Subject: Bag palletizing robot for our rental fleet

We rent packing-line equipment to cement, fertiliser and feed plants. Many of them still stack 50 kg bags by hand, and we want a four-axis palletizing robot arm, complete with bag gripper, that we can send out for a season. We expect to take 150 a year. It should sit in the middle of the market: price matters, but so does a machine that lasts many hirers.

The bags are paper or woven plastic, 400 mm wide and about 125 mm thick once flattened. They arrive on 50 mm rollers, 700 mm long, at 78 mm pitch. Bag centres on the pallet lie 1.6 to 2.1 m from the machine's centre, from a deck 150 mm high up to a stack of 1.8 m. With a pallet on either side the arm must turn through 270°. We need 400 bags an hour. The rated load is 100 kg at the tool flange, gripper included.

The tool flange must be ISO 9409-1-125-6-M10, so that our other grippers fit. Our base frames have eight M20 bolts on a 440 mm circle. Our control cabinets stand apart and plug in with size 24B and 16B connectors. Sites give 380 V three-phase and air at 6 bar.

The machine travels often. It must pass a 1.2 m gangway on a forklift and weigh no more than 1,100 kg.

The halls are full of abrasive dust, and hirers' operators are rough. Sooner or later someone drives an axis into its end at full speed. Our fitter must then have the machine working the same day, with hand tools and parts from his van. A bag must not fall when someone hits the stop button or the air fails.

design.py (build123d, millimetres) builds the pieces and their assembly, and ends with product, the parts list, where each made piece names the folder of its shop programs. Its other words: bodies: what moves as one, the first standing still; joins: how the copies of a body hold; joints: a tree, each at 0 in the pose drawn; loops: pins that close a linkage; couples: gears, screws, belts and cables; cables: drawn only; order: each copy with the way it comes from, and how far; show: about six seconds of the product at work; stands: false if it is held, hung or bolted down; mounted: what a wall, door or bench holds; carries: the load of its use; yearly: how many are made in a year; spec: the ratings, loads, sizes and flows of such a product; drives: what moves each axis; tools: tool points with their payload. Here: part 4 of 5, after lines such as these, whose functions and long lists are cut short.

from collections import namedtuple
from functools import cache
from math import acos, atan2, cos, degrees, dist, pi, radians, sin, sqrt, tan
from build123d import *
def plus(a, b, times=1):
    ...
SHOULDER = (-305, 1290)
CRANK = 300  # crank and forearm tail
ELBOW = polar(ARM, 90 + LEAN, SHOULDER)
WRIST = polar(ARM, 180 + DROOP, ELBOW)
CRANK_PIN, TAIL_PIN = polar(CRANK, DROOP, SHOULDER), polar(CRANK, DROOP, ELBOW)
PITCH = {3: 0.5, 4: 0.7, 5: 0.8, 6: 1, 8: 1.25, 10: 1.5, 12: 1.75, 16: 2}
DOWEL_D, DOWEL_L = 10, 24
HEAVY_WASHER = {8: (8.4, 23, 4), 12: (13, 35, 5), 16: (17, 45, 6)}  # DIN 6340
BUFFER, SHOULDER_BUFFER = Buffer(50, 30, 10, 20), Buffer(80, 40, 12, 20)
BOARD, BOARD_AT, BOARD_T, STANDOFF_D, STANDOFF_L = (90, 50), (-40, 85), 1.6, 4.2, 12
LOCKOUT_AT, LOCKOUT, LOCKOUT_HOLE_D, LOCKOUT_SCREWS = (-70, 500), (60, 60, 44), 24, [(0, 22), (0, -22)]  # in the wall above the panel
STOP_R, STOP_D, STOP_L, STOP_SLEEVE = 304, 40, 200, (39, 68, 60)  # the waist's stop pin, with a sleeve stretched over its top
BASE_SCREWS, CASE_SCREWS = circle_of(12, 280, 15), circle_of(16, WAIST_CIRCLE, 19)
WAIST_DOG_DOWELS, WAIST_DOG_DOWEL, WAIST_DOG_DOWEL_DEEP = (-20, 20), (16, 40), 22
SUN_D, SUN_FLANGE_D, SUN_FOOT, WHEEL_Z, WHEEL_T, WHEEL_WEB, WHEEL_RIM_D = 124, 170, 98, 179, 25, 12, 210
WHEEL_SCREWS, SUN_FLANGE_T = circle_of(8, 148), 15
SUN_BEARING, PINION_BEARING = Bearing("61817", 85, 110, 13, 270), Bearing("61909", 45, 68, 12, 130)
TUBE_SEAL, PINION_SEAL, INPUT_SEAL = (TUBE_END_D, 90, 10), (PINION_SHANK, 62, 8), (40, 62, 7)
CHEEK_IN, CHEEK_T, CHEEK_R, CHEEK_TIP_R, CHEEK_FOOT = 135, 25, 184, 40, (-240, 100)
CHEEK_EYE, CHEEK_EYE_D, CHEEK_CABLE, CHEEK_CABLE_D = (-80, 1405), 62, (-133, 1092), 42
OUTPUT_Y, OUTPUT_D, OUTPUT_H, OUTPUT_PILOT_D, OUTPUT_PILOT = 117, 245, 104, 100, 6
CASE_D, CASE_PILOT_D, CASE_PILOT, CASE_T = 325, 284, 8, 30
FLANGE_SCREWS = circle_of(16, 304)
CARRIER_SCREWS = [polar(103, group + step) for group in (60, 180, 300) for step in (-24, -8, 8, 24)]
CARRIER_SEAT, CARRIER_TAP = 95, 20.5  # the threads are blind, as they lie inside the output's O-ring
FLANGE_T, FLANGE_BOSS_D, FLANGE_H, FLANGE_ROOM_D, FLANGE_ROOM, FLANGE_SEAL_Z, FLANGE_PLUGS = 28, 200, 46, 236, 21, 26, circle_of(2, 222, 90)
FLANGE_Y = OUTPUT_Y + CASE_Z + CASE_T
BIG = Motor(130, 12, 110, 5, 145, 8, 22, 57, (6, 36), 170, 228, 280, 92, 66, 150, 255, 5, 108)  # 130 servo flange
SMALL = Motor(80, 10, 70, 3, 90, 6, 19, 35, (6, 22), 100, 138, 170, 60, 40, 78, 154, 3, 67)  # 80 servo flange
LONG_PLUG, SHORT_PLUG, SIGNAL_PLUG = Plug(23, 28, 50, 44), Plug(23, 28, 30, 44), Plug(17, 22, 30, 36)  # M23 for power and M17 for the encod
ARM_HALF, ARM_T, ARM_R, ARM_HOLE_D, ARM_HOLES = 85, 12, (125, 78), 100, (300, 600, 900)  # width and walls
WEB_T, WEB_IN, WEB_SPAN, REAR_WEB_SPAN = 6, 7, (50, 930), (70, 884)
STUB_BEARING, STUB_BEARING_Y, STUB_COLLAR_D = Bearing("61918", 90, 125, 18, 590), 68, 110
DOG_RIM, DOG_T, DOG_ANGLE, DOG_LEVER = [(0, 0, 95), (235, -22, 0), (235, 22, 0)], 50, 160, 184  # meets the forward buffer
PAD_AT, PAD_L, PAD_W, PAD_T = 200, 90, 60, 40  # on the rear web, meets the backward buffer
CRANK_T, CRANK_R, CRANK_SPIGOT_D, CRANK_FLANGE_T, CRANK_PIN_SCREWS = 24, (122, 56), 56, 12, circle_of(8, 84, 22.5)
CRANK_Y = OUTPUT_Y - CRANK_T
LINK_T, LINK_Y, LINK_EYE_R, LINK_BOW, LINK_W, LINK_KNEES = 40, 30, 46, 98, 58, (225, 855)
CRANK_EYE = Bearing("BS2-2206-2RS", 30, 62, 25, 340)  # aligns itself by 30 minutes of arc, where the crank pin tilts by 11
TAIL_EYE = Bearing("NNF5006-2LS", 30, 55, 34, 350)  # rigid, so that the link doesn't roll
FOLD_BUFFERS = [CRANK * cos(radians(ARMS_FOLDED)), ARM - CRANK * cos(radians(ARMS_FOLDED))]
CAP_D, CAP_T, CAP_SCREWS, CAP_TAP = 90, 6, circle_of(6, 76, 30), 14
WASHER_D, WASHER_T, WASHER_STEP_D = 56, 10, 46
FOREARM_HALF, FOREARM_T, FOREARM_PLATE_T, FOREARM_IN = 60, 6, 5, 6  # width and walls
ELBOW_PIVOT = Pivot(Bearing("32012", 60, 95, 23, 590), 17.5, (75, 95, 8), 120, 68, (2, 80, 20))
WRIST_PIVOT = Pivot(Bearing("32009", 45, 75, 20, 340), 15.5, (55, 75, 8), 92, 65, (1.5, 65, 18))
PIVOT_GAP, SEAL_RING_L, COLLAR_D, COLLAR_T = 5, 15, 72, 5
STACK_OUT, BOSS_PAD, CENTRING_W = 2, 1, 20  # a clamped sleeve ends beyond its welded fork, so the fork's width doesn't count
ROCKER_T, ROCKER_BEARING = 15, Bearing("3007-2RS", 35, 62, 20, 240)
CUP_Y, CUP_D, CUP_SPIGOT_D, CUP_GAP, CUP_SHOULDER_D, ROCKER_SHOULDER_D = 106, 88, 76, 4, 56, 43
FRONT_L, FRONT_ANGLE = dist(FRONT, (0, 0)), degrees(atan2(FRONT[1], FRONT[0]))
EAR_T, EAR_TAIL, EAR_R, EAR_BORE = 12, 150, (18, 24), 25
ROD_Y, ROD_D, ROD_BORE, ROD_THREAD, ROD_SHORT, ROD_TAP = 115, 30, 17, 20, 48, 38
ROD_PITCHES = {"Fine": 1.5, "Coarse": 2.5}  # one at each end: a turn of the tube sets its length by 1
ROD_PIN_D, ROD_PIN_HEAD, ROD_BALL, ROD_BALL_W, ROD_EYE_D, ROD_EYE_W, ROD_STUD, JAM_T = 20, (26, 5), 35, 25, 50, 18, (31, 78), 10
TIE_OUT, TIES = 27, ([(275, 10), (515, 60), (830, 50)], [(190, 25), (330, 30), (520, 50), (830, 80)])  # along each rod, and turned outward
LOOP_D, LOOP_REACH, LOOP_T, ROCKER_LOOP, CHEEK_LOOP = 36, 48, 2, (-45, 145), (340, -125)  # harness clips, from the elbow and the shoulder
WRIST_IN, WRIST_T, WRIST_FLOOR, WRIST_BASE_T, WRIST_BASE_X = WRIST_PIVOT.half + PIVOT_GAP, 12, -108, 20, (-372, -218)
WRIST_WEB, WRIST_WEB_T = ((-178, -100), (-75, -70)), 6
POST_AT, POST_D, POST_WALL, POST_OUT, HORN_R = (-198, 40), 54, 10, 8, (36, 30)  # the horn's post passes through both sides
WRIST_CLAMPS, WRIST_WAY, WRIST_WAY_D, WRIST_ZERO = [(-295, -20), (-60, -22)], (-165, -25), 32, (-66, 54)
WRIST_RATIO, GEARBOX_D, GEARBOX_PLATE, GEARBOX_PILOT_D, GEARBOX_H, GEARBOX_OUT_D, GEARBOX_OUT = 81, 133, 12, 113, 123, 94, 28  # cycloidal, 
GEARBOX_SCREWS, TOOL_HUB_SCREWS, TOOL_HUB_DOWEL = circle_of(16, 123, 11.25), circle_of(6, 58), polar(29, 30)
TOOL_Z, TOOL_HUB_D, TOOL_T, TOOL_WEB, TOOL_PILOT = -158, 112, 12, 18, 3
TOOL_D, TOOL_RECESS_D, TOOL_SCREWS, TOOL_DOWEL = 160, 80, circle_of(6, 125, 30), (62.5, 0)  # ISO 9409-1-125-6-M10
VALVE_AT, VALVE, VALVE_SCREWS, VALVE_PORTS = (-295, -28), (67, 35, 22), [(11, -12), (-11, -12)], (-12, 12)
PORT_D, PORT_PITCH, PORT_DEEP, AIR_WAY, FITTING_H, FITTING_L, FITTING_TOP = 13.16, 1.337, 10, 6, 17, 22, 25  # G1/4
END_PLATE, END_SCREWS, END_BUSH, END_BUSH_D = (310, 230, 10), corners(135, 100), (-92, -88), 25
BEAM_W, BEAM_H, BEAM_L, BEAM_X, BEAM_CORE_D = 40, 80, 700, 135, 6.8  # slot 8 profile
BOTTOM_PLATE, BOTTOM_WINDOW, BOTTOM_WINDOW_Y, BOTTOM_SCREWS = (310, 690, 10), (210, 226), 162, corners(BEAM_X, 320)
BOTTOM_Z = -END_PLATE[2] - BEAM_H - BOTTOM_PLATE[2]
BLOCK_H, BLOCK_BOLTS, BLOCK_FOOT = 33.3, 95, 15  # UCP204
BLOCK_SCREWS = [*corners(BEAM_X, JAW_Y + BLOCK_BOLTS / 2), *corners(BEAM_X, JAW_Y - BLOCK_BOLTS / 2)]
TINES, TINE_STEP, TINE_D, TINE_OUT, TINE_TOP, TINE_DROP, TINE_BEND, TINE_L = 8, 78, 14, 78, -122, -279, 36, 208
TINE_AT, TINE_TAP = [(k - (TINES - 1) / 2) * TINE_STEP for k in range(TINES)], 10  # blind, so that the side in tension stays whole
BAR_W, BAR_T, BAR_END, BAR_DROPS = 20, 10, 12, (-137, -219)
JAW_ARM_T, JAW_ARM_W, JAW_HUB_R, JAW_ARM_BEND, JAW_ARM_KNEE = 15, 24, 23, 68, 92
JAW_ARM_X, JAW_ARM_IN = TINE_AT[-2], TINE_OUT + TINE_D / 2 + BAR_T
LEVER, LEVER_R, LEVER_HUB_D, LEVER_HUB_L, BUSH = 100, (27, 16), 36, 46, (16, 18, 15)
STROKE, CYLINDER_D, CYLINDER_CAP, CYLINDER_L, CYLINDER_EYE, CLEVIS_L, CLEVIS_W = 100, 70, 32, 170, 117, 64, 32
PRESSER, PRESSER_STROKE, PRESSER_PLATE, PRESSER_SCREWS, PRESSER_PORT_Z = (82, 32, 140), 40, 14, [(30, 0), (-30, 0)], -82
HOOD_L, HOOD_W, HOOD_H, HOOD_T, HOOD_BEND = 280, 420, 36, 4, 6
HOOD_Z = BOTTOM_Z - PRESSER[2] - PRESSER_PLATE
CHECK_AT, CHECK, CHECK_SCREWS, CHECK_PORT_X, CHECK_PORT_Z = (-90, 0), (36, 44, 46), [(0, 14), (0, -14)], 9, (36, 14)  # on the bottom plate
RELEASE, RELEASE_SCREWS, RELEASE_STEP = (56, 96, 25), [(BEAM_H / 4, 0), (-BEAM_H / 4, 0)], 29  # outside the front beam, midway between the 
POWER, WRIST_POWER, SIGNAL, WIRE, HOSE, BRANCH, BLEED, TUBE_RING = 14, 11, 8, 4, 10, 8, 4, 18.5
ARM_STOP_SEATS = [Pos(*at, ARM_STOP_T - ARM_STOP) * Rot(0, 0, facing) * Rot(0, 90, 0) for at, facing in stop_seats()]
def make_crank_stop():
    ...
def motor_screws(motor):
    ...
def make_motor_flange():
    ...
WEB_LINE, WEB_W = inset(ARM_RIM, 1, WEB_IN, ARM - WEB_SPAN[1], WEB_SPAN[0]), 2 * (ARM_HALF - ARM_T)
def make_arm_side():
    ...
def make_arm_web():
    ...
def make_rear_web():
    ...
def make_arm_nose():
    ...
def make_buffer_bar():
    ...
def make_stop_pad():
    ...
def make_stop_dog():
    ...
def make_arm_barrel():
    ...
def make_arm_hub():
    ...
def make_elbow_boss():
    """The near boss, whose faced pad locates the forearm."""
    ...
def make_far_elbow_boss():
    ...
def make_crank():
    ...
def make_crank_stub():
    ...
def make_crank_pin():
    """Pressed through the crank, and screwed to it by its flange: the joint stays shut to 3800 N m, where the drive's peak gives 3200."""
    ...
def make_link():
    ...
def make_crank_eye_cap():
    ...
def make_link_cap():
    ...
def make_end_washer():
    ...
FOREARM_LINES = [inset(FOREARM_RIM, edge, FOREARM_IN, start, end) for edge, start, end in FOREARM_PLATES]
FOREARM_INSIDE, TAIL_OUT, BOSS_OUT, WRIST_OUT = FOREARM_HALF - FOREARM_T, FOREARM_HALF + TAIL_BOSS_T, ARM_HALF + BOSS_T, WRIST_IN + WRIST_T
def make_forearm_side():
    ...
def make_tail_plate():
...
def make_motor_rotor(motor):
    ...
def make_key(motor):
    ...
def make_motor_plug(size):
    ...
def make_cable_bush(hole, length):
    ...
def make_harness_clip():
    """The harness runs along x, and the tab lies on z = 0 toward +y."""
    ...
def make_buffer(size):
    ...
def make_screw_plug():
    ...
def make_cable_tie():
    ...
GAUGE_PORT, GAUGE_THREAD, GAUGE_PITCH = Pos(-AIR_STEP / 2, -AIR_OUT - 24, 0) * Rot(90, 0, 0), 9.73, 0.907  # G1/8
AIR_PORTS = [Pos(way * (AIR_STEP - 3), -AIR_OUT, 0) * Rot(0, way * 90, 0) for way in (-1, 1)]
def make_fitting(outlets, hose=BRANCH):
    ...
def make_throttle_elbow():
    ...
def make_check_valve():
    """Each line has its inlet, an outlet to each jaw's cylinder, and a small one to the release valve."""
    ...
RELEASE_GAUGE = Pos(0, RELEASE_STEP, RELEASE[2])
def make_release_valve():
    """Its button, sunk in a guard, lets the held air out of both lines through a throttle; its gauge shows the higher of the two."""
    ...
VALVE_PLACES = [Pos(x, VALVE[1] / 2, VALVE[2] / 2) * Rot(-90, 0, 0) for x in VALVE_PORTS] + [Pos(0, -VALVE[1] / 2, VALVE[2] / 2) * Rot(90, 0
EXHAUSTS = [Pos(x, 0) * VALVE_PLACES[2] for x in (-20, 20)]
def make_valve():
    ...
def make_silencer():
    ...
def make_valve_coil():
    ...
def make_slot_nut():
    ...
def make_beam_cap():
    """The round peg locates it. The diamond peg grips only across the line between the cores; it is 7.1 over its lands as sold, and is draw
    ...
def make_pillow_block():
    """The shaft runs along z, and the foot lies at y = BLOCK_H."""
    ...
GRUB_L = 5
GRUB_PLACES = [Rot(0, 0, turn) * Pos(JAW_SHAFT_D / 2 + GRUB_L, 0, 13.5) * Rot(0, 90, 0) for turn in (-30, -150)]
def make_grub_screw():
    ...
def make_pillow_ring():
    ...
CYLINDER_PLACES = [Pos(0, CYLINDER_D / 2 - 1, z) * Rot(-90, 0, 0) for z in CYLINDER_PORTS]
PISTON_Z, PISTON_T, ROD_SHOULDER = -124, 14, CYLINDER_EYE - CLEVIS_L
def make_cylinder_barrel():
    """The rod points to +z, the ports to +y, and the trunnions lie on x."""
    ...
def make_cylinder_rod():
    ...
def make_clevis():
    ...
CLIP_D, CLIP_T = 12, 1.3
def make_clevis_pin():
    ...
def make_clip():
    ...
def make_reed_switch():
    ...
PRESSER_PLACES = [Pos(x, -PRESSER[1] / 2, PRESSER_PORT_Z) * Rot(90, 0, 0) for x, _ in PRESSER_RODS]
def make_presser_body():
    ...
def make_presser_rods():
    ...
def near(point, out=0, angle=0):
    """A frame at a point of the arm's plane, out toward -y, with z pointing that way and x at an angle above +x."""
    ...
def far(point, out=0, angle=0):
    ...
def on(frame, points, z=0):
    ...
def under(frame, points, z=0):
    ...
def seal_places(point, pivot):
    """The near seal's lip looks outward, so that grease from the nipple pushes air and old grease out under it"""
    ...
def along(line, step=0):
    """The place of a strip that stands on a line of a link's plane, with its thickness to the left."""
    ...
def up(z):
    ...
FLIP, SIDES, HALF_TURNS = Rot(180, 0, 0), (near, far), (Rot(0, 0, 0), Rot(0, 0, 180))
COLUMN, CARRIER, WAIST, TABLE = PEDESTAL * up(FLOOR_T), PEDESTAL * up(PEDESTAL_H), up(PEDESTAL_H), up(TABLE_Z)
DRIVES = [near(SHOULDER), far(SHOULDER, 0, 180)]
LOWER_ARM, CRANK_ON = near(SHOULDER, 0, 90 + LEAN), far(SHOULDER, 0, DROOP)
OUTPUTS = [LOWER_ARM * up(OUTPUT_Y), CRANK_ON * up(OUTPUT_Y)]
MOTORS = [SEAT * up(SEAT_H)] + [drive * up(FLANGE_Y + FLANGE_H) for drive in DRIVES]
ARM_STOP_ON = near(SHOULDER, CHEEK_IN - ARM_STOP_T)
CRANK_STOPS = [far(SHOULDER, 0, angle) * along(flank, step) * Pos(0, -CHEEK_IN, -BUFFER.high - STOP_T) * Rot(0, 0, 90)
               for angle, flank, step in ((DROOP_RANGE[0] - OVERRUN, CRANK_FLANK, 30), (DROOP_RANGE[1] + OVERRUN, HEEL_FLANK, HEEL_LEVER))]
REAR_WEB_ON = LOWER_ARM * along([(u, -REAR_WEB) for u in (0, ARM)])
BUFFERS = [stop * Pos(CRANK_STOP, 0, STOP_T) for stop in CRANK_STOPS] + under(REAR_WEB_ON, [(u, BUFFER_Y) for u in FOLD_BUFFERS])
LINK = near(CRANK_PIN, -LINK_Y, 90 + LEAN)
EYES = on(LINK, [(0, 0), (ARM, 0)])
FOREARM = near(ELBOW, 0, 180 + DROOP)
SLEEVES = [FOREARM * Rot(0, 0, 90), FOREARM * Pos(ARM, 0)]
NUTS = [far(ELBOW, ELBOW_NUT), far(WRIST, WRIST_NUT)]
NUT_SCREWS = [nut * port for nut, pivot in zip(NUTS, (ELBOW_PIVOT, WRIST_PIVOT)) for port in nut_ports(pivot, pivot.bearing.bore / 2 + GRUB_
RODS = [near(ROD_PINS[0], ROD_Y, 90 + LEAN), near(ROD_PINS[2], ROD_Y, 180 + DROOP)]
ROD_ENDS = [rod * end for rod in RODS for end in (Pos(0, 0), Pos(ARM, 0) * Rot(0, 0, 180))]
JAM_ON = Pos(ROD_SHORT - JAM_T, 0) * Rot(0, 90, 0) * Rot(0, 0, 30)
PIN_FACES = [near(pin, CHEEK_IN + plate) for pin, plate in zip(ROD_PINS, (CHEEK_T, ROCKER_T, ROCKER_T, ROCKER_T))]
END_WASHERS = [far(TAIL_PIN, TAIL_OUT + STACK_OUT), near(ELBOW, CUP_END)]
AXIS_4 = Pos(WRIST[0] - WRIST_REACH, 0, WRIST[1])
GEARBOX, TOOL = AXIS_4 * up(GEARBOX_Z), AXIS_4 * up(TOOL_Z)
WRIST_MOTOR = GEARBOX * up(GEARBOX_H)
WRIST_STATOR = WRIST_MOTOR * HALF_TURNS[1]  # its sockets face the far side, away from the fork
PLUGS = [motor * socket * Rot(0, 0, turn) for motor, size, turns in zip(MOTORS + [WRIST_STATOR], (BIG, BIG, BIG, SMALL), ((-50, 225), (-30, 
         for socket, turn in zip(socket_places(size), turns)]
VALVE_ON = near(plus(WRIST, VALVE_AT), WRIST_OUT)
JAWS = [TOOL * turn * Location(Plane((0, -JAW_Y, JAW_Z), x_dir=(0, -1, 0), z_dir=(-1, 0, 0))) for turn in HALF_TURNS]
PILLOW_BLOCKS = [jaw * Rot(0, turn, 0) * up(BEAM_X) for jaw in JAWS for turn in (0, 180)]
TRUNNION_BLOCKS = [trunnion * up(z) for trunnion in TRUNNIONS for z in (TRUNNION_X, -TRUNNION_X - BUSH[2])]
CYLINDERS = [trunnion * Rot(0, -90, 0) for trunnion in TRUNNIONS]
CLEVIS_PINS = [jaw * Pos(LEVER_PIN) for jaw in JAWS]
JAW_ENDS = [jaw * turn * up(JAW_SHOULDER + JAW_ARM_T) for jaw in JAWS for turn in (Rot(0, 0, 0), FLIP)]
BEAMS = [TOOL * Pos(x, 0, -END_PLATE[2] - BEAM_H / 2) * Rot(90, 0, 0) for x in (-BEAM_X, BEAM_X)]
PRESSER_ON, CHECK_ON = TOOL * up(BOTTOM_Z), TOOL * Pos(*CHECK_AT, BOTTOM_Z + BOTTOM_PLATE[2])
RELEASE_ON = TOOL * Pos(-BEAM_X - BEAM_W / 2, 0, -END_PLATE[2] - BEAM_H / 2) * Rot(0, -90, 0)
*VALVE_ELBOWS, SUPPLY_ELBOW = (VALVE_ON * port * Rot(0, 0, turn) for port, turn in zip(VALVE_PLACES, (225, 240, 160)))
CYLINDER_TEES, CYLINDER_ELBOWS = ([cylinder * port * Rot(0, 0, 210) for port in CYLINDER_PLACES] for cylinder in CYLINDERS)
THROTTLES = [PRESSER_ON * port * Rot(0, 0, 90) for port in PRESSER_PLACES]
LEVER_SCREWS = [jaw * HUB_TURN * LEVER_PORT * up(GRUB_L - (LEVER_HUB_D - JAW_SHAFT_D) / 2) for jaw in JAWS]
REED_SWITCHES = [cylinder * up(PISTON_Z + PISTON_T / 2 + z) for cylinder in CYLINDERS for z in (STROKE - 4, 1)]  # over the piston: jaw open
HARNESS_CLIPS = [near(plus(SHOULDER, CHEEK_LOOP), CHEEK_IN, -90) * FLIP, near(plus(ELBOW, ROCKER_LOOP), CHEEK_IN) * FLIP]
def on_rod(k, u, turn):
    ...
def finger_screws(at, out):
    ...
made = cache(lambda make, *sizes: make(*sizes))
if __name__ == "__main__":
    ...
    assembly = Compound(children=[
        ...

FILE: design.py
        *[ARM_STOP_ON * seat * make_buffer(SHOULDER_BUFFER) for seat in ARM_STOP_SEATS],  # Shoulder buffer
        *[place * made(make_crank_stop) for place in CRANK_STOPS],  # Crank stop
        *[place * make_buffer(BUFFER) for place in BUFFERS],  # Buffer
        *[side(CHEEK_CABLE, CHEEK_IN + CHEEK_T) * made(make_cable_bush, CHEEK_CABLE_D, CHEEK_T) for side in SIDES],  # Cable bush
        *[drive * up(OUTPUT_Y) * made(make_reducer_case) for drive in DRIVES],  # Arm reducer case
        *[output * made(make_reducer_carrier) for output in OUTPUTS],  # Arm reducer carrier
        *[drive * up(OUTPUT_Y) * made(make_reducer_input) for drive in DRIVES],  # Arm reducer input gear
        *[drive * up(OUTPUT_Y + INPUT_SPAN[0]) * FLIP * make_screw(8, 25) for drive in DRIVES],  # Input screw
        *[output * up(0.3 * OUTPUT_O_RING[1] + 0.25) * make_o_ring(*OUTPUT_O_RING) for output in OUTPUTS],  # Output O-ring
        *[drive * up(FLANGE_Y + CASE_PILOT - 1) * make_o_ring(*CASE_O_RING) for drive in DRIVES],  # Case O-ring
        *[place * make_screw(12, 110) for output in OUTPUTS for place in on(output, CARRIER_SCREWS, CARRIER_SEAT)],  # Carrier screw
        *[drive * up(FLANGE_Y) * made(make_motor_flange) for drive in DRIVES],  # Motor flange
        *[place * make_screw(12, 80) for drive in DRIVES for place in on(drive, FLANGE_SCREWS, FLANGE_Y + FLANGE_T)],  # Flange screw
        *[drive * up(FLANGE_Y + FLANGE_SEAL_Z + INPUT_SEAL[2]) * FLIP * make_shaft_seal(*INPUT_SEAL) for drive in DRIVES],  # Input seal
        *[place * made(make_screw_plug) for place in under(CARRIER, [WAIST_DRAIN], -8) + [drive * Pos(*at, FLANGE_Y + FLANGE_T) for drive in DRIVES for at in FLANGE_PLUGS]],  # Grease plug
        *[motor * make_motor_stator(BIG) for motor in MOTORS],  # Motor stator
        *[motor * make_motor_rotor(BIG) for motor in MOTORS],  # Motor rotor
        *[motor * up(BIG.stator) * make_motor_brake(BIG) for motor in MOTORS],  # Motor brake
        *[motor * make_motor_encoder(BIG) for motor in MOTORS],  # Motor encoder
        *[motor * key_place(BIG) * make_key(BIG) for motor in MOTORS],  # Motor key
        *[place * make_screw(8, 25) for motor in MOTORS for place in on(motor, motor_screws(BIG), BIG.plate)],  # Motor screw
        PLUGS[0] * made(make_motor_plug, SHORT_PLUG),  # Waist plug-1
        *[place * made(make_motor_plug, LONG_PLUG) for place in PLUGS[2:6:2]],  # Motor plug
        *[place * made(make_motor_plug, SIGNAL_PLUG) for place in PLUGS[1::2]],  # Signal plug
        *[LOWER_ARM * up(z) * made(make_arm_side) for z in (ARM_HALF - ARM_T, -ARM_HALF)],  # Arm side
        LOWER_ARM * along(WEB_LINE) * make_arm_web(),  # Arm web-1
        REAR_WEB_ON * Pos(REAR_WEB_SPAN[0], 0) * make_rear_web(),  # Rear web-1
        LOWER_ARM * make_arm_nose(),  # Arm nose-1
        *[REAR_WEB_ON * Pos(u, 0, WEB_T) * made(make_buffer_bar) for u in FOLD_BUFFERS],  # Buffer bar
        REAR_WEB_ON * Pos(PAD_AT - PAD_L / 2, (PAD_W - WEB_W) / 2, -PAD_T) * make_stop_pad(),  # Stop pad-1
        LOWER_ARM * Rot(0, 0, DOG_ANGLE) * up(ARM_HALF - ARM_T - DOG_T) * make_stop_dog(),  # Stop dog-1
        far(SHOULDER) * make_arm_barrel(),  # Arm barrel-1
        LOWER_ARM * up(ARM_HALF) * make_arm_hub(),  # Arm hub-1
        near(ELBOW, ARM_HALF) * make_elbow_boss(),  # Elbow boss-1
        far(ELBOW, ARM_HALF) * make_far_elbow_boss(),  # Far elbow boss-1
        far(SHOULDER, STUB_BEARING_Y) * make_ball_ring(STUB_BEARING, True),  # Stub bearing outer-1
        far(SHOULDER, STUB_BEARING_Y) * make_ball_ring(STUB_BEARING, False),  # Stub bearing inner-1
        CRANK_ON * up(CRANK_Y) * make_crank(),  # Crank-1
        CRANK_ON * make_crank_stub(),  # Crank stub-1
        CRANK_ON * Pos(CRANK, 0) * make_crank_pin(),  # Crank pin-1
        *[place * make_screw(10, 35, "ISO10642") for place in on(CRANK_ON * Pos(CRANK, 0), CRANK_PIN_SCREWS, OUTPUT_Y + CRANK_FLANGE_T)],  # Crank pin screw
        *[place * made(make_end_washer) for place in END_WASHERS],  # End washer
        *[place * up(WASHER_T) * make_screw(12, 35, "ISO10642") for place in END_WASHERS],  # End screw
        LINK * up(-LINK_T / 2) * make_link(),  # Link-1
        EYES[0] * up(-CRANK_EYE.width / 2) * make_ball_ring(CRANK_EYE, True),  # Crank eye bearing outer-1
        EYES[0] * up(-CRANK_EYE.width / 2) * make_ball_ring(CRANK_EYE, False),  # Crank eye bearing inner-1
        EYES[0] * up(LINK_T / 2) * make_crank_eye_cap(),  # Crank eye cap-1
        EYES[1] * up(-TAIL_EYE.width / 2) * make_ball_ring(TAIL_EYE, True),  # Link bearing outer-1
        EYES[1] * up(-TAIL_EYE.width / 2) * make_ball_ring(TAIL_EYE, False),  # Link bearing inner-1
        EYES[1] * up(LINK_T / 2) * make_link_cap(),  # Link cap-1
        *[place * make_screw(6, 16) for eye in EYES for place in on(eye, CAP_SCREWS, LINK_T / 2 + CAP_T)],  # Cap screw
        EYES[0] * up(CRANK_EYE.width / 2) * make_washer(*HEAVY_WASHER[12]),  # Link washer-1
        EYES[0] * up(CRANK_EYE.width / 2 + HEAVY_WASHER[12][2]) * make_screw(12, 30),  # Link screw-1
        *[FOREARM * up(z) * made(make_forearm_side) for z in (FOREARM_INSIDE, -FOREARM_HALF)],  # Forearm side
        FOREARM * along(FOREARM_LINES[0]) * make_tail_plate(),  # Tail plate-1
        FOREARM * along(FOREARM_LINES[1]) * make_forearm_top(),  # Forearm top-1
        FOREARM * along(FOREARM_LINES[2]) * make_forearm_bottom(),  # Forearm bottom-1
        *[side(TAIL_PIN, FOREARM_HALF) * made(make_tail_boss) for side in SIDES],  # Tail boss
        near(TAIL_PIN) * make_tail_pin(),  # Tail pin-1
        near(TAIL_PIN, -TAIL_OUT - STACK_OUT) * make_tail_sleeve(),  # Tail sleeve-1
        SLEEVES[0] * make_elbow_sleeve(),  # Elbow sleeve-1
        *[side(ELBOW, shoulder_of(ELBOW_PIVOT)) * make_taper_ring(ELBOW_PIVOT, True) for side in SIDES],  # Elbow bearing cup
        *[side(ELBOW, shoulder_of(ELBOW_PIVOT)) * make_taper_ring(ELBOW_PIVOT, False) for side in SIDES],  # Elbow bearing cone
        near(ELBOW) * make_elbow_distance_tube(),  # Elbow distance tube-1
        *[place * make_shaft_seal(*ELBOW_PIVOT.seal) for place in seal_places(ELBOW, ELBOW_PIVOT)],  # Elbow seal
        near(ELBOW, ARM_HALF - ARM_T - SEAL_RING_L) * make_elbow_seal_ring(),  # Elbow seal ring-1
        far(ELBOW, ARM_HALF - ARM_T - SEAL_RING_L) * make_elbow_sliding_bush(),  # Elbow sliding bush-1
        near(ELBOW) * make_elbow_shaft(),  # Elbow shaft-1
        NUTS[0] * make_slotted_nut(ELBOW_PIVOT),  # Elbow nut-1
        SLEEVES[1] * make_wrist_sleeve(),  # Wrist sleeve-1
        *[side(WRIST, shoulder_of(WRIST_PIVOT)) * make_taper_ring(WRIST_PIVOT, True) for side in SIDES],  # Wrist bearing cup
        *[side(WRIST, shoulder_of(WRIST_PIVOT)) * make_taper_ring(WRIST_PIVOT, False) for side in SIDES],  # Wrist bearing cone
        near(WRIST) * make_wrist_distance_tube(),  # Wrist distance tube-1
        *[place * make_shaft_seal(*WRIST_PIVOT.seal) for place in seal_places(WRIST, WRIST_PIVOT)],  # Wrist seal
        near(WRIST, WRIST_IN - SEAL_RING_L) * make_wrist_seal_ring(),  # Wrist seal ring-1
        far(WRIST, WRIST_IN - SEAL_RING_L) * make_wrist_sliding_bush(),  # Wrist sliding bush-1
        near(WRIST) * make_wrist_shaft(),  # Wrist shaft-1
        NUTS[1] * make_slotted_nut(WRIST_PIVOT),  # Wrist nut-1
        *[place * made(make_grub_screw) for place in NUT_SCREWS],  # Nut grub screw
        near(ELBOW, CHEEK_IN) * make_rocker(),  # Rocker-1
        near(ELBOW) * make_rocker_cup(),  # Rocker cup-1
        near(ELBOW, CHEEK_IN, FRONT_ANGLE) * Rot(-90, 0, 0) * make_rocker_rib(),  # Rocker rib-1
        near(ELBOW, WRIST_OUT - EAR_T, FRONT_ANGLE) * make_rocker_ear(),  # Rocker ear-1
        *[near(ELBOW, out) * make_ball_ring(ROCKER_BEARING, True) for out in (CUP_Y, CUP_END - ROCKER_BEARING.width)],  # Rocker bearing outer
        *[near(ELBOW, out) * make_ball_ring(ROCKER_BEARING, False) for out in (CUP_Y, CUP_END - ROCKER_BEARING.width)],  # Rocker bearing inner
        near(ELBOW, CUP_Y + ROCKER_BEARING.width) * make_rocker_spacer(),  # Rocker spacer-1
        *[rod * Pos(ROD_SHORT, 0) * Rot(0, 90, 0) * made(make_levelling_rod) for rod in RODS],  # Levelling rod
        *[end * make_rod_end() for end in ROD_ENDS[::2]],  # Fine rod end
        *[end * make_rod_end() for end in ROD_ENDS[1::2]],  # Coarse rod end
        *[end * make_ball(ROD_BALL, ROD_PIN_D, ROD_BALL_W) for end in ROD_ENDS[::2]],  # Fine rod ball
        *[end * make_ball(ROD_BALL, ROD_PIN_D, ROD_BALL_W) for end in ROD_ENDS[1::2]],  # Coarse rod ball
        *[end * JAM_ON * make_jam_nut() for end in ROD_ENDS[::2]],  # Fine jam nut
        *[end * JAM_ON * make_jam_nut() for end in ROD_ENDS[1::2]],  # Coarse jam nut
        *[end * up(-ROD_BALL_W / 2) * made(make_rod_pin) for end in ROD_ENDS[:2]],  # Rod pin
        *[end * up(-ROD_BALL_W / 2) * made(make_fork_pin) for end in ROD_ENDS[2:]],  # Fork pin
        *[end * up(ROD_BALL_W / 2) * made(make_rod_spacer) for end in ROD_ENDS],  # Rod spacer
        *[face * make_washer(*HEAVY_WASHER[12]) for face in PIN_FACES],  # Pin washer
        PIN_FACES[0] * up(HEAVY_WASHER[12][2]) * make_screw(12, 40),  # Cheek pin screw-1
        *[face * up(HEAVY_WASHER[12][2]) * make_screw(12, 30) for face in PIN_FACES[1:]],  # Pin screw
        *[on_rod(k, *tie) * Rot(0, 0, -90) * Rot(90, 0, 0) * made(make_cable_tie) for k in (0, 1) for tie in TIES[k]],  # Cable tie
        *[place * made(make_harness_clip) for place in HARNESS_CLIPS],  # Harness clip
        *[place * Pos(0, LOOP_REACH, LOOP_T) * make_screw(6, 12) for place in HARNESS_CLIPS],  # Clip screw
        near(WRIST, WRIST_IN) * make_wrist_side(),  # Wrist side-1
        near(WRIST, -WRIST_OUT) * make_far_wrist_side(),  # Far wrist side-1
        near(plus(WRIST, WRIST_WAY), WRIST_OUT) * make_cable_bush(WRIST_WAY_D, WRIST_T),  # Wrist grommet-1
        AXIS_4 * up(WRIST_FLOOR) * make_wrist_base(),  # Wrist base-1
        near(WRIST) * along(WRIST_WEB) * make_wrist_web(),  # Wrist web-1
        near(plus(WRIST, POST_AT), -WRIST_OUT - POST_OUT) * make_horn_post(),  # Horn post-1
        far(plus(WRIST, POST_AT), WRIST_OUT + POST_OUT) * make_post_plug(),  # Post plug-1
        near(WRIST, CHEEK_IN) * make_horn(),  # Horn-1
        GEARBOX * make_gearbox_case(),  # Wrist gearbox case-1
        GEARBOX * make_gearbox_output(),  # Wrist gearbox output-1
        GEARBOX * make_gearbox_input(),  # Wrist gearbox input-1
        GEARBOX * gearbox_port(SMALL.shaft / 2 + GRUB_L) * made(make_grub_screw),  # Input grub screw-1
        *[place * make_screw(5, 25) for place in on(GEARBOX, GEARBOX_SCREWS, GEARBOX_PLATE)],  # Gearbox screw
        WRIST_STATOR * make_motor_stator(SMALL),  # Wrist motor stator-1
        WRIST_MOTOR * make_motor_rotor(SMALL),  # Wrist motor rotor-1
        WRIST_STATOR * up(SMALL.stator) * make_motor_brake(SMALL),  # Wrist motor brake-1
        WRIST_STATOR * make_motor_encoder(SMALL),  # Wrist motor encoder-1
        WRIST_MOTOR * key_place(SMALL) * make_key(SMALL),  # Wrist motor key-1
        *[place * make_screw(6, 20) for place in on(WRIST_MOTOR, motor_screws(SMALL), SMALL.plate)],  # Wrist motor screw
        PLUGS[6] * made(make_motor_plug, SHORT_PLUG),  # Wrist plug-1
        VALVE_ON * make_valve(),  # Valve-1
        *[VALVE_ON * up(VALVE[2] / 2) * Rot(0, turn, 0) * Pos(VALVE[0] / 2, 0) * made(make_valve_coil) for turn in (0, 180)],  # Valve coil
        *[place * make_screw(4, 30) for place in on(VALVE_ON, VALVE_SCREWS, VALVE[2])],  # Valve screw
        *[VALVE_ON * port * made(make_silencer) for port in EXHAUSTS],  # Silencer
        *[place * make_fitting(1) for place in VALVE_ELBOWS + CYLINDER_ELBOWS],  # Elbow fitting
        SUPPLY_ELBOW * make_fitting(1, HOSE),  # Supply elbow-1
        TOOL * make_tool_flange(),  # Tool flange-1
        *[place * make_screw(8, 30) for place in under(TOOL, TOOL_HUB_SCREWS, TOOL_H - TOOL_WEB)],  # Hub screw
        TOOL * up(-END_PLATE[2]) * make_end_plate(),  # End plate-1
        TOOL * make_centring_ring(),  # Centring ring-1
        *[place * make_screw(10, 20) for place in under(TOOL, TOOL_SCREWS, -END_PLATE[2])],  # Tool screw
        TOOL * Pos(END_BUSH) * make_cable_bush(END_BUSH_D, END_PLATE[2]),  # Loop bush-1
        *[beam * made(make_beam) for beam in BEAMS],  # Beam
        *[beam * turn * up(BEAM_L / 2) * made(make_beam_cap) for beam in BEAMS for turn in (Rot(0, 0, 0), FLIP)],  # Beam cap
        *[place * made(make_slot_nut) for place in on(TOOL, END_SCREWS, -END_PLATE[2]) + under(TOOL, BOTTOM_SCREWS + BLOCK_SCREWS, BOTTOM_Z + BOTTOM_PLATE[2]) + on(RELEASE_ON, RELEASE_SCREWS)],  # Slot nut
        *[place * make_screw(8, 20) for place in on(TOOL, END_SCREWS) + under(TOOL, BOTTOM_SCREWS, BOTTOM_Z) + on(PRESSER_ON, PRESSER_SCREWS, BOTTOM_PLATE[2])],  # Frame screw
        TOOL * up(BOTTOM_Z) * make_bottom_plate(),  # Bottom plate-1
        CHECK_ON * make_check_valve(),  # Check valve-1

        *[place * make_screw(4, 16) for place in under(CHECK_ON, CHECK_SCREWS, -BOTTOM_PLATE[2])],  # Check valve screw
        RELEASE_ON * make_release_valve(),  # Release valve-1
        *[place * make_screw(8, 35) for place in on(RELEASE_ON, RELEASE_SCREWS, RELEASE[2])],  # Release valve screw
        *[block * made(make_pillow_block) for block in PILLOW_BLOCKS],  # Pillow block
        *[block * made(make_pillow_ring) for block in PILLOW_BLOCKS],  # Pillow block ring
        *[block * place * made(make_grub_screw) for block in PILLOW_BLOCKS for place in GRUB_PLACES],  # Grub screw
        *[place * make_washer(*HEAVY_WASHER[8]) for place in under(TOOL, BLOCK_SCREWS, BOTTOM_Z - BLOCK_FOOT) + JAW_ENDS],  # Wide washer
        *[place * make_screw(8, 40) for place in under(TOOL, BLOCK_SCREWS, BOTTOM_Z - BLOCK_FOOT - HEAVY_WASHER[8][2])],  # Block screw
        *[jaw * made(make_jaw_shaft) for jaw in JAWS],  # Jaw shaft
        *[jaw * up(-BUSH[2] / 2) * made(make_jaw_lever) for jaw in JAWS],  # Jaw lever
        *[jaw * HUB_TURN * made(make_lever_hub) for jaw in JAWS],  # Lever hub
        *[jaw * JAW_KEY * make_key(BIG) for jaw in JAWS],  # Jaw key
        *[place * made(make_grub_screw) for place in LEVER_SCREWS],  # Lever grub screw
        *[jaw * up(z - JAW_ARM_T / 2) * made(make_jaw_arm) for jaw in JAWS for z in (JAW_ARM_X, -JAW_ARM_X)],  # Jaw arm
        *[end * up(HEAVY_WASHER[8][2]) * make_screw(8, 20) for end in JAW_ENDS],  # Jaw screw
        *[jaw * Pos(JAW_ARM_IN - BAR_T, drop) * Rot(0, 90, 0) * made(make_finger_bar) for jaw in JAWS for drop in BAR_DROPS],  # Finger bar
        *[jaw * up(z) * made(make_tine) for jaw in JAWS for z in TINE_AT],  # Tine
        *[place * make_screw(6, 16) for place in finger_screws([z for z in TINE_AT if abs(z) != JAW_ARM_X], JAW_ARM_IN)],  # Tine screw
        *[place * make_screw(6, 40) for place in finger_screws((JAW_ARM_X, -JAW_ARM_X), JAW_ARM_IN + JAW_ARM_W)],  # Arm screw
        *[place * made(make_trunnion_block) for place in TRUNNION_BLOCKS],  # Trunnion block
        *[place * make_screw(8, 25) for place in under(TOOL, TRUNNION_HOLES, BOTTOM_Z)],  # Trunnion screw
        *[place * make_washer(*BUSH) for place in TRUNNION_BLOCKS + [pin * up(-BUSH[2] / 2) for pin in CLEVIS_PINS]],  # Bush
        *[cylinder * made(make_cylinder_barrel) for cylinder in CYLINDERS],  # Cylinder barrel
        *[cylinder * made(make_cylinder_rod) for cylinder in CYLINDERS],  # Cylinder rod
        *[cylinder * up(ROD_SHOULDER) * made(make_clevis) for cylinder in CYLINDERS],  # Clevis
        *[pin * made(make_clevis_pin) for pin in CLEVIS_PINS],  # Clevis pin
        *[pin * up(CLEVIS_W / 2) * Rot(0, 0, -90) * made(make_clip) for pin in CLEVIS_PINS],  # Clip
        *[place * made(make_reed_switch) for place in REED_SWITCHES],  # Reed switch
        *[place * make_fitting(2) for place in CYLINDER_TEES],  # Branch tee
        *[place * made(make_throttle_elbow) for place in THROTTLES],  # Throttle elbow
        PRESSER_ON * make_presser_body(),  # Hold-down cylinder-1
        PRESSER_ON * make_presser_rods(),  # Hold-down rods-1
        TOOL * up(HOOD_Z) * make_hood(),  # Hood-1
        *[place * make_screw(6, 16, "ISO7380") for place in under(TOOL, PRESSER_SCREWS, HOOD_Z - HOOD_T)],  # Hood screw
    ])


# The product

WHITE, BLUE, BLACKENED, BRIGHT, ALLOY, STAINLESS = "#ecebee paint", "#3c7cac paint", "blackened steel", "bright steel", "aluminium", "stainless steel"
S235, S355, C45, CRMO, AL, INOX = "mild steel S235", "structural steel S355", "steel C45", "alloy steel 42CrMo4", "aluminium 6061-T6", "stainless steel 304"


def shop_made(material, finish, *names, **more):
    return {name: {"folder": name.lower().replace(" ", "_"), "material": material, "finish": finish, **more} for name in names}


def standard(size, *names, finish=BLACKENED):
    return {name: {"bought": size, "finish": finish} for name in names}


def bought(name, material, finish, grams, *threads):
    return {"bought": name, "material": material, "finish": finish, "grams": grams, **({"threads": [one for group in threads for one in group]} if threads else {})}


def thread(d, places, z0, z1, pitch=None, male=False):
    """A thread along z of each place, or at each (x, y)."""
    places = [place if isinstance(place, Location) else Pos(place) for place in places]
    return [{"male": male, "d": d, "pitch": pitch or PITCH[d], "from": list((place * up(z0)).position), "to": list((place * up(z1)).position)} for place in places]


def bearing_rings(bearing, kind, outer, inner):
    name = f"{kind} bearing {bearing.name}, {bearing.bore} x {bearing.od} x {bearing.width}"
    share = 0.27 if kind == "taper roller" else 0.72
    return {outer: bought(name, "bearing steel 100Cr6", "#4a3a38 steel" if "-2" in name else BRIGHT, round(bearing.grams * share)),
            inner: bought(name, "bearing steel 100Cr6", BRIGHT, round(bearing.grams * (1 - share)))}


def lip_seal(sizes, grams):
    return bought("rotary shaft seal {} x {} x {}, type AS, nbr".format(*sizes), "rubber NBR", "black rubber", grams)


def stop_buffer(size, grams):
    return bought(f"polyurethane stop buffer {size.d} x {size.high}, 92 Shore A, stud M{size.stud}", "TPU on steel", "black rubber", grams, thread(size.stud, AXIS, 0, -size.reach, male=True))


def push_in(kind, hose, grams):
    return bought(f"{kind} G1/4, push-in for {hose} mm hose, 10 bar", "brass and PBT", "black plastic", grams, thread(places=AXIS, z0=0, z1=-8, male=True, **PORT))


def pivot_shaft(name, pivot, face):
    pitch, _, high = pivot.nut
    return shop_made(CRMO, BLACKENED, name, threads=thread(pivot.bearing.bore, AXIS, -face - high - 3, 1 - face, pitch, True))


def lock_nut(pivot, grams):
    d, (pitch, od, high) = pivot.bearing.bore, pivot.nut
    return bought(f"precision lock nut M{d} x {pitch}, {od} x {high}, for three radial locking screws", "steel", BLACKENED, grams,
                  thread(d, AXIS, 0, high, pitch), thread(6, nut_ports(pivot, od / 2), 0, (d - od) / 2))


def rod_end(kind):
    name = f"lined rod end bearing, bore 20, stud M20 x {ROD_PITCHES[kind]}, 42 kN"
    return {f"{kind} rod end": bought(name, "steel", "zinc steel", 246, thread(ROD_THREAD, [Rot(0, 90, 0)], *ROD_STUD, ROD_PITCHES[kind], True)),
            f"{kind} rod ball": bought(name, "bearing steel", "chrome", 94)}


def angled_plug(size, name, grams):
    return bought(f"angled circular {name}", "zinc", "black plastic", grams, thread(size.thread, AXIS, 0, 10, 1))


def servo(motor, prefix, name, grams):
    power, signal = (thread(plug.thread, [place], 0, 10, 1, True) for plug, place in zip((SHORT_PLUG, SIGNAL_PLUG), socket_places(motor)))
    return {f"{prefix} stator": bought(name, "aluminium, electrical steel and copper", "#26242a paint", grams[0], power),
            f"{prefix} rotor": bought(name, "steel and magnets", BRIGHT, grams[1], thread(motor.screw, AXIS, -motor.reach, 20 - motor.reach)),
            f"{prefix} brake": bought(name, "steel and copper", "#6e6a70 paint", grams[2]),
            f"{prefix} encoder": bought(name, "aluminium", ALLOY, grams[3], signal),
            f"{prefix} key": bought(f"parallel key DIN6885 A 6 x 6 x {motor.key[1]}", C45, BRIGHT, motor.key[1] // 4)}


def n(piece, first=1, last=None):
    return [f"{piece}-{k}" for k in range(first, (last or first) + 1)]


def one(*pieces, k=1):
    return [f"{piece}-{k}" for piece in pieces]


def two(*pieces):
    return one(*pieces) + one(*pieces, k=2)


def spot(frame, x=0, y=0, z=0):
    return list((frame * Pos(x, y, z)).position)


def way(frame, x=0, y=0, z=1):
    return list(((frame * Pos(x, y, z)).position - frame.position).normalized())


AXIS, WORLD = [(0, 0)], Location()
WAIST_UNIT = "hollow cycloidal reducer, size 320C, 35.6:1, 3136 N m"
ARM_UNIT = "cycloidal reducer, size 320E, 185:1, 3136 N m"
WRIST_UNIT = "cycloidal reducer with motor adapter, size 25N, 81:1, 245 N m, main bearings for 784 N m of tilt"
AIR_UNIT = "filter-regulator and lubricator G1/4, 0.5 to 8 bar"
VALVE_UNIT = "pneumatic solenoid valve 5/3, spring-centred to exhaust, G1/4, 24 V DC 3 W, two coils"
CYLINDER_UNIT = "round air cylinder 63 x 100, front trunnions, cushioned, magnetic piston, 1870 N at 6 bar"
PRESSER_UNIT = "twin-rod air cylinder 25 x 40, 589 N at 6 bar"
PILLOW_UNIT = "cast pedestal bearing unit, size 204, bore 20, 12.8 kN"
PORT = dict(d=PORT_D, pitch=PORT_PITCH)

pieces = {
    **shop_made(S235, WHITE, "Floor plate", "Column front", "Column rear", "Top plate", "Pedestal rib", "Harness bracket", "Hatch", "Connector panel",
                "Turntable", "Cheek", "Cheek ring", "Gusset side", "Gusset face", "Cross plate", "Wrist base", "Wrist web", "Zero post"),
    **shop_made(S355, WHITE, "Arm side", "Arm web", "Arm barrel", "Arm hub", "Elbow boss", "Crank", "Link", "Link cap", "Forearm side", "Tail plate",
                "Forearm top", "Forearm bottom", "Tail boss", "Elbow sleeve", "Wrist sleeve", "Rocker", "Rocker cup",
                "Arm stop", "Crank stop", "Stop pad", "Stop dog", "Wrist side", "Horn", "Rear web", "Buffer bar", "Far elbow boss", "Far wrist side",
                "Arm nose", "Crank eye cap", "Rocker rib", "Rocker ear", "Horn post", "Stop socket"),
    **shop_made(S355, BLUE, "Waist dog"),
    **shop_made(CRMO, "zinc steel", "Jaw shaft"),
    **shop_made(S355, "zinc steel", "Jaw lever", "Lever hub"),
    **shop_made(S355, BLACKENED, "Stop pin"),
    **shop_made(S235, BLACKENED, "End plate"),
    **shop_made("cast iron", BLUE, "Waist housing"),
    **shop_made(CRMO, BRIGHT, "Waist wheel", "Waist pinion"),
    **shop_made(CRMO, BLACKENED, "Crank pin", "Tail pin", "Rod pin", "Fork pin"),
    **pivot_shaft("Elbow shaft", ELBOW_PIVOT, ELBOW_NUT),
    **pivot_shaft("Wrist shaft", WRIST_PIVOT, WRIST_NUT),
    **shop_made(C45, BLACKENED, "Cable tube", "Crank stub", "End washer", "Tail sleeve", "Elbow distance tube", "Wrist distance tube",
                "Rocker spacer", "Rod spacer", "Tool flange", "Centring ring"),
    **shop_made(C45, BRIGHT, "Elbow seal ring", "Wrist seal ring", "Elbow sliding bush", "Wrist sliding bush"),
    **shop_made(AL, ALLOY, "Motor seat", "Motor flange", "Bottom plate", "Trunnion block"),
    **shop_made("aluminium 6063-T6", ALLOY, "Beam"),
    **shop_made(INOX, STAINLESS, "Levelling rod", "Jaw arm", "Finger bar"),
    **shop_made("stainless steel 420", STAINLESS, "Tine"),
    **shop_made("aluminium 5052-H32", ALLOY, "Hood"),
    **shop_made("FR4", "green plastic", "Battery board"),
    **standard("ISO4762 M3x8", "Board screw"),
    **standard("ISO4762 M4x8", "Socket screw", "Battery screw"),
    **standard("ISO4762 M4x16", "Check valve screw"),
    **standard("ISO4762 M4x30", "Valve screw"),
    **standard("ISO4762 M5x25", "Gearbox screw"),
    **standard("ISO4762 M6x10", "Earth screw", finish="zinc steel"),
    **standard("ISO4762 M6x12", "Clip screw"),
    **standard("ISO4762 M6x16", "Cap screw", "Tine screw"),
    **standard("ISO4762 M6x20", "Wrist motor screw"),
    **standard("ISO4762 M6x40", "Arm screw"),
    **standard("ISO4762 M8x20", "Pinion screw", "Frame screw", "Jaw screw"),
    **standard("ISO4762 M8x25", "Wheel screw", "Tube screw", "Motor screw", "Trunnion screw", "Input screw"),
    **standard("ISO4762 M8x30", "Hub screw"),
    **standard("ISO4762 M8x35", "Release valve screw"),
    **standard("ISO4762 M8x40", "Block screw"),
    **standard("ISO4762 M10x20", "Tool screw"),
    **standard("ISO4762 M10x30", "Seat screw"),
    **standard("ISO4762 M12x30", "Link screw", "Pin screw"),
    **standard("ISO4762 M12x35", "Table screw"),
    **standard("ISO4762 M12x40", "Cheek pin screw"),
    **standard("ISO4762 M12x75", "Case screw", finish=BLUE),
    **standard("ISO4762 M12x80", "Flange screw"),
    **standard("ISO4762 M12x110", "Carrier screw"),
    **standard("ISO4762 M16x40", "Dog screw"),
    **standard("ISO4762 M16x45", "Base screw"),
    **standard("ISO7380 M6x10", "Air unit screw"),
    **standard("ISO7380 M6x16", "Hood screw"),
    **standard("ISO7380 M6x20", "Lock-out screw"),
    **standard("ISO7380 M8x12", "Cover screw"),
    **standard("ISO10642 M10x35", "Crank pin screw"),
    **standard("ISO10642 M12x35", "End screw"),
    **standard(f"ISO4026 M6x{GRUB_L}", "Grub screw", "Lever grub screw", "Input grub screw", "Stop screw"),
    **standard("ISO4035 M20x1.5", "Fine jam nut"),
    **standard("ISO4035 M20", "Coarse jam nut"),
    **standard("ISO7089 M6", "Earth washer", finish="zinc steel"),
    **standard(f"ISO2338 {DOWEL_D}x{DOWEL_L}", "Dowel", finish=BRIGHT),
    **standard("ISO2338 {}x{}".format(*WAIST_DOG_DOWEL), "Dog dowel", finish=BRIGHT),
    **standard(f"STANDOFF M3x{STANDOFF_L}", "Standoff", finish="zinc steel"),
    **standard(f"DIN6799 {CLIP_D}", "Clip"),
    **standard("ORING {}x{}".format(*WAIST_O_RING), "Waist O-ring", finish="black rubber"),
    **standard("ORING {}x{}".format(*CASE_O_RING), "Case O-ring", finish="black rubber"),
    **standard("ORING {}x{}".format(*OUTPUT_O_RING), "Output O-ring", finish="black rubber"),
    "Jaw key": bought(f"parallel key DIN6885 A 6 x 6 x {BIG.key[1]}", C45, BRIGHT, BIG.key[1] // 4),
    "Pinion washer": bought("heavy washer M8, 30 x 4", "steel", BLACKENED, 20),
    **{name: bought("hardened heavy washer DIN6340 M12, 35 x 5", "steel", "zinc steel", 32) for name in ("Link washer", "Pin washer")},
    "Wide washer": bought("hardened heavy washer DIN6340 M8, 23 x 4", "steel", "zinc steel", 11),
    "Elbow nut": lock_nut(ELBOW_PIVOT, 320), "Wrist nut": lock_nut(WRIST_PIVOT, 225),
    "Nut grub screw": bought(f"set screw M6 x {GRUB_L} with a brass pad", "steel and brass", BLACKENED, 1, thread(6, AXIS, 0, -GRUB_L, male=True)),
    "Slot nut": bought("T-slot nut with spring ball for profile, slot 8, M8", "steel", "zinc steel", 14, thread(8, AXIS, -0.8, -10.5)),
    "Waist reducer carrier": bought(WAIST_UNIT, "alloy steel", BLUE, 50000, thread(16, BASE_SCREWS, 0, 34), thread(10, [WAIST_DRAIN], -8, 4, 1)),
    "Waist reducer case": bought(WAIST_UNIT, "alloy steel", BLUE, 29500),
    "Waist reducer sun": bought(WAIST_UNIT, "alloy steel", BRIGHT, 3800, thread(8, WHEEL_SCREWS, WHEEL_Z, WHEEL_Z - SUN_FLANGE_T)),
    "Arm reducer case": bought(ARM_UNIT, "alloy steel", BLACKENED, 16000),
    "Arm reducer carrier": bought(ARM_UNIT, "alloy steel", BRIGHT, 28000),
    "Arm reducer input gear": bought(ARM_UNIT, "alloy steel", BRIGHT, 400),
    "Wrist gearbox case": bought(WRIST_UNIT, "steel and aluminium", BLACKENED, 3600, thread(SMALL.screw, motor_screws(SMALL), GEARBOX_H, GEARBOX_H - 14)),
    "Wrist gearbox output": bought(WRIST_UNIT, "alloy steel", BRIGHT, 3200, thread(8, TOOL_HUB_SCREWS, -GEARBOX_OUT, 16 - GEARBOX_OUT)),
    "Wrist gearbox input": bought(WRIST_UNIT, "alloy steel", BRIGHT, 450, thread(6, [gearbox_port(20)], 0, SMALL.shaft / 2 - 20)),
    **servo(BIG, "Motor", "AC servo motor 130, 380 V 3 kW, 19.1 N m (57 peak) at 1500 rpm, 3000 at most, with 24 V brake of 25 N m and absolute encoder", (10500, 4000, 2200, 400)),
    **servo(SMALL, "Wrist motor", "AC servo motor 80, 380 V 1 kW, 3.2 N m (9.6 peak) at 3000 rpm, 5000 at most, with 24 V brake and absolute encoder", (2100, 1000, 600, 200)),
    "Motor plug": angled_plug(LONG_PLUG, "power plug M23, long, 630 V 30 A, gland for 10 to 15 mm", 150),
    **{name: angled_plug(SHORT_PLUG, "power plug M23, short, 630 V 30 A, gland for 10 to 15 mm", 120) for name in ("Waist plug", "Wrist plug")},
    "Signal plug": angled_plug(SIGNAL_PLUG, "signal plug M17, coded, 12 poles, 60 V 3 A, screened, gland for 6 to 9 mm", 60),
    **bearing_rings(SUN_BEARING, "ball", "Low sun bearing outer", "Low sun bearing inner"),
    **bearing_rings(SUN_BEARING, "ball", "High sun bearing outer", "High sun bearing inner"),
    **bearing_rings(PINION_BEARING, "ball", "Pinion bearing outer", "Pinion bearing inner"),
    **bearing_rings(STUB_BEARING, "sealed ball", "Stub bearing outer", "Stub bearing inner"),
    **bearing_rings(ROCKER_BEARING, "double-row angular ball", "Rocker bearing outer", "Rocker bearing inner"),
    **bearing_rings(CRANK_EYE, "sealed spherical roller", "Crank eye bearing outer", "Crank eye bearing inner"),
    **bearing_rings(TAIL_EYE, "sealed double-row cylindrical roller", "Link bearing outer", "Link bearing inner"),
    **bearing_rings(ELBOW_PIVOT.bearing, "taper roller", "Elbow bearing cup", "Elbow bearing cone"),
    **bearing_rings(WRIST_PIVOT.bearing, "taper roller", "Wrist bearing cup", "Wrist bearing cone"),
    "Tube seal": lip_seal(TUBE_SEAL, 50), "Pinion seal": lip_seal(PINION_SEAL, 25), "Input seal": lip_seal(INPUT_SEAL, 27),
    "Elbow seal": lip_seal(ELBOW_PIVOT.seal, 45), "Wrist seal": lip_seal(WRIST_PIVOT.seal, 35),
    **rod_end("Fine"), **rod_end("Coarse"),
    "Pillow block": bought(PILLOW_UNIT, "cast iron", "#3f5246 paint", 590),
    "Pillow block ring": bought(PILLOW_UNIT, "bearing steel 100Cr6", BRIGHT, 72, thread(6, GRUB_PLACES, -1, -GRUB_L)),
    "Bush": bought("wrapped composite bush {} x {} x {}".format(*BUSH), "steel, bronze and PTFE", "bronze", 6),
    "Buffer": stop_buffer(BUFFER, 110), "Shoulder buffer": stop_buffer(SHOULDER_BUFFER, 340),
    "Stop sleeve": bought("polyurethane buffer sleeve {} x {} x {}, 92 Shore A".format(*STOP_SLEEVE), "TPU", "black rubber", 180),
    "Grease nipple": bought("cone grease nipple, thread M6, straight", "steel", "zinc steel", 3, thread(6, AXIS, 0, -5.5, male=True)),
    "Grease plug": bought("screw plug M10 x 1 with sealing collar", "steel", "zinc steel", 7, thread(10, AXIS, 0, -7, 1, True)),
    "Cable bush": bought("cable bush for a 42 hole", "PA6", "#e6dfcc plastic", 14),
    "Wrist grommet": bought("cable bush for a 32 hole", "PA6", "#e6dfcc plastic", 6),
    "Post plug": bought("ribbed end plug for a 34 bore", "LDPE", "#e6dfcc plastic", 8),
    "Earth lug": bought("crimp ring lug M6 for 4 mm2", "copper", "zinc steel", 2),
    "Earth lock washer": bought("serrated lock washer DIN 6798 A 6.4", "spring steel", "zinc steel", 0.4),
    "Hose bush": bought("cable bush for a 20 hole", "PA6", "white plastic", 3),
    "Loop bush": bought("strain-relief bush for a 25 hole, with a slit insert for three leads", "PA6", "black plastic", 6),
    "Tube grommet": bought("slit grommet for a 56 bore, punched for ten leads", "rubber NBR", "black rubber", 40),
    "Harness clip": bought("cushioned P-clip 36, M6", "steel and EPDM", "black plastic", 22),
    "Cable tie": bought("harness tie 7.6 wide, UV-stable nylon", "PA6", "black plastic", 3),
    "Base socket": bought("heavy-duty bulkhead socket, size 24B, 500 V 35 A power modules", "aluminium and PC", "grey paint", 320),
    "Signal socket": bought("heavy-duty bulkhead socket, size 16B, inlet for the 24 V DC 5 A supply and screened signals", "aluminium and PC", "grey paint", 250),
    "Encoder battery": bought("lithium thionyl chloride cell 3.6 V 8.5 Ah with fuse, in a holder with a lead", "ABS", "black plastic", 75),
    "Air unit": bought(AIR_UNIT, "aluminium", "#dcdad6 paint", 720, thread(places=AIR_PORTS, z0=0, z1=-PORT_DEEP, **PORT),
                       thread(GAUGE_THREAD, [GAUGE_PORT], 0, -9, GAUGE_PITCH)),
    "Air unit knob": bought(AIR_UNIT, "acetal", "grey plastic", 30),
    "Air gauge": bought("dial gauge 42, back entry G1/8, 0 to 10 bar", "steel", "chrome", 60, thread(GAUGE_THREAD, AXIS, 0, -7, GAUGE_PITCH, True)),
    "Valve": bought(VALVE_UNIT, "aluminium", ALLOY, 130, thread(places=VALVE_PLACES, z0=0, z1=-PORT_DEEP, **PORT), thread(GAUGE_THREAD, EXHAUSTS, 0, -8, GAUGE_PITCH)),
    "Valve coil": bought(VALVE_UNIT, "PA6 over copper", "black plastic", 95),
    "Silencer": bought("sintered exhaust throttle and silencer G1/8", "brass", "brass", 9, thread(GAUGE_THREAD, AXIS, 0, -6, GAUGE_PITCH, True)),
    "Lock-out valve": bought("lockable 3/2 shut-off and dump valve for panel mounting, push-in for 10 mm hose, 10 bar", "aluminium", "#b02820 paint", 420, thread(6, LOCKOUT_SCREWS, 0, -14)),
    "Check valve": bought("twin pilot-operated check valve, push-in for 8 and 4 mm hose, 10 bar", "aluminium", ALLOY, 190, thread(4, CHECK_SCREWS, 0, 10)),
    "Release valve": bought("push-button residual pressure release valve for two lines, throttled, with a gauge port, push-in for 4 mm hose, 10 bar", "aluminium", "#b02820 paint", 300,
                            thread(GAUGE_THREAD, [RELEASE_GAUGE], 0, -9, GAUGE_PITCH)),
    "Straight fitting": push_in("straight connector", HOSE, 18), "Supply elbow": push_in("swivelling elbow", HOSE, 28),
    "Elbow fitting": push_in("swivelling elbow", BRANCH, 24), "Branch tee": push_in("swivelling branch tee", BRANCH, 30),
    "Throttle elbow": push_in("one-way flow control elbow, meter-in,", BRANCH, 34),
    "Cylinder barrel": bought(CYLINDER_UNIT, "aluminium", ALLOY, 1100, thread(places=CYLINDER_PLACES, z0=0, z1=1 - PORT_DEEP, **PORT)),
    "Cylinder rod": bought(CYLINDER_UNIT, "chromed steel C45", "chrome", 620, thread(16, AXIS, ROD_SHOULDER, ROD_SHOULDER + 28, 1.5, True)),
    "Clevis": bought("rod clevis ISO 8140, M16 x 1.5", "steel", "zinc steel", 290, thread(16, AXIS, 0, 32, 1.5)),
    "Clevis pin": bought("clevis pin 16 x 37 with groove", "steel", "zinc steel", 68),
    "Reed switch": {**bought("reed switch 24 V 0.1 A on a spring clip", "stainless spring steel and PA6", "black plastic", 8), "flexible": True},
    "Hold-down cylinder": bought(PRESSER_UNIT, "aluminium", ALLOY, 620, thread(8, PRESSER_SCREWS, 0, -16), thread(places=PRESSER_PLACES, z0=0, z1=1 - PORT_DEEP, **PORT)),
    "Hold-down rods": bought(PRESSER_UNIT, "chromed steel and aluminium", "chrome", 300, thread(6, PRESSER_SCREWS, HOOD_Z - BOTTOM_Z, -PRESSER[2] - 2)),
    "Beam cap": bought("end cap for profile 40 x 80", "PA6", "black plastic", 14),
}


def at_end(k, *pieces):
    """Rod ends 1 and 3 have the fine thread, 2 and 4 the coarse one."""
    return [f"{'Fine' if k % 2 else 'Coarse'} {piece}-{(k + 1) // 2}" for piece in pieces]


def rod(k):
    return n("Levelling rod", k) + at_end(2 * k - 1, "rod end", "jam nut") + at_end(2 * k, "rod end", "jam nut")


def rod_pin(k):
    return (n("Rod pin", k) if k < 3 else n("Fork pin", k - 2)) + one("Rod spacer", "Pin washer", k=k) + at_end(k, "rod ball") + (n("Pin screw", k - 1) if k > 1 else one("Cheek pin screw"))


def jaw(k):
    a, b = 2 * k - 1, 2 * k
    return (one("Jaw shaft", "Jaw lever", "Lever hub", "Jaw key", "Lever grub screw", k=k) + n("Bush", 4 + k) + n("Wide washer", 8 + a, 8 + b) + n("Tine", TINES * (k - 1) + 1, TINES * k)
            + n("Tine screw", 12 * k - 11, 12 * k) + n("Arm screw", 4 * k - 3, 4 * k) + n("Grub screw", 4 * k - 3, 4 * k)
            + [copy for piece in ("Pillow block ring", "Jaw arm", "Jaw screw", "Finger bar") for copy in n(piece, a, b)])


bodies = {
    "pedestal": one("Floor plate"),
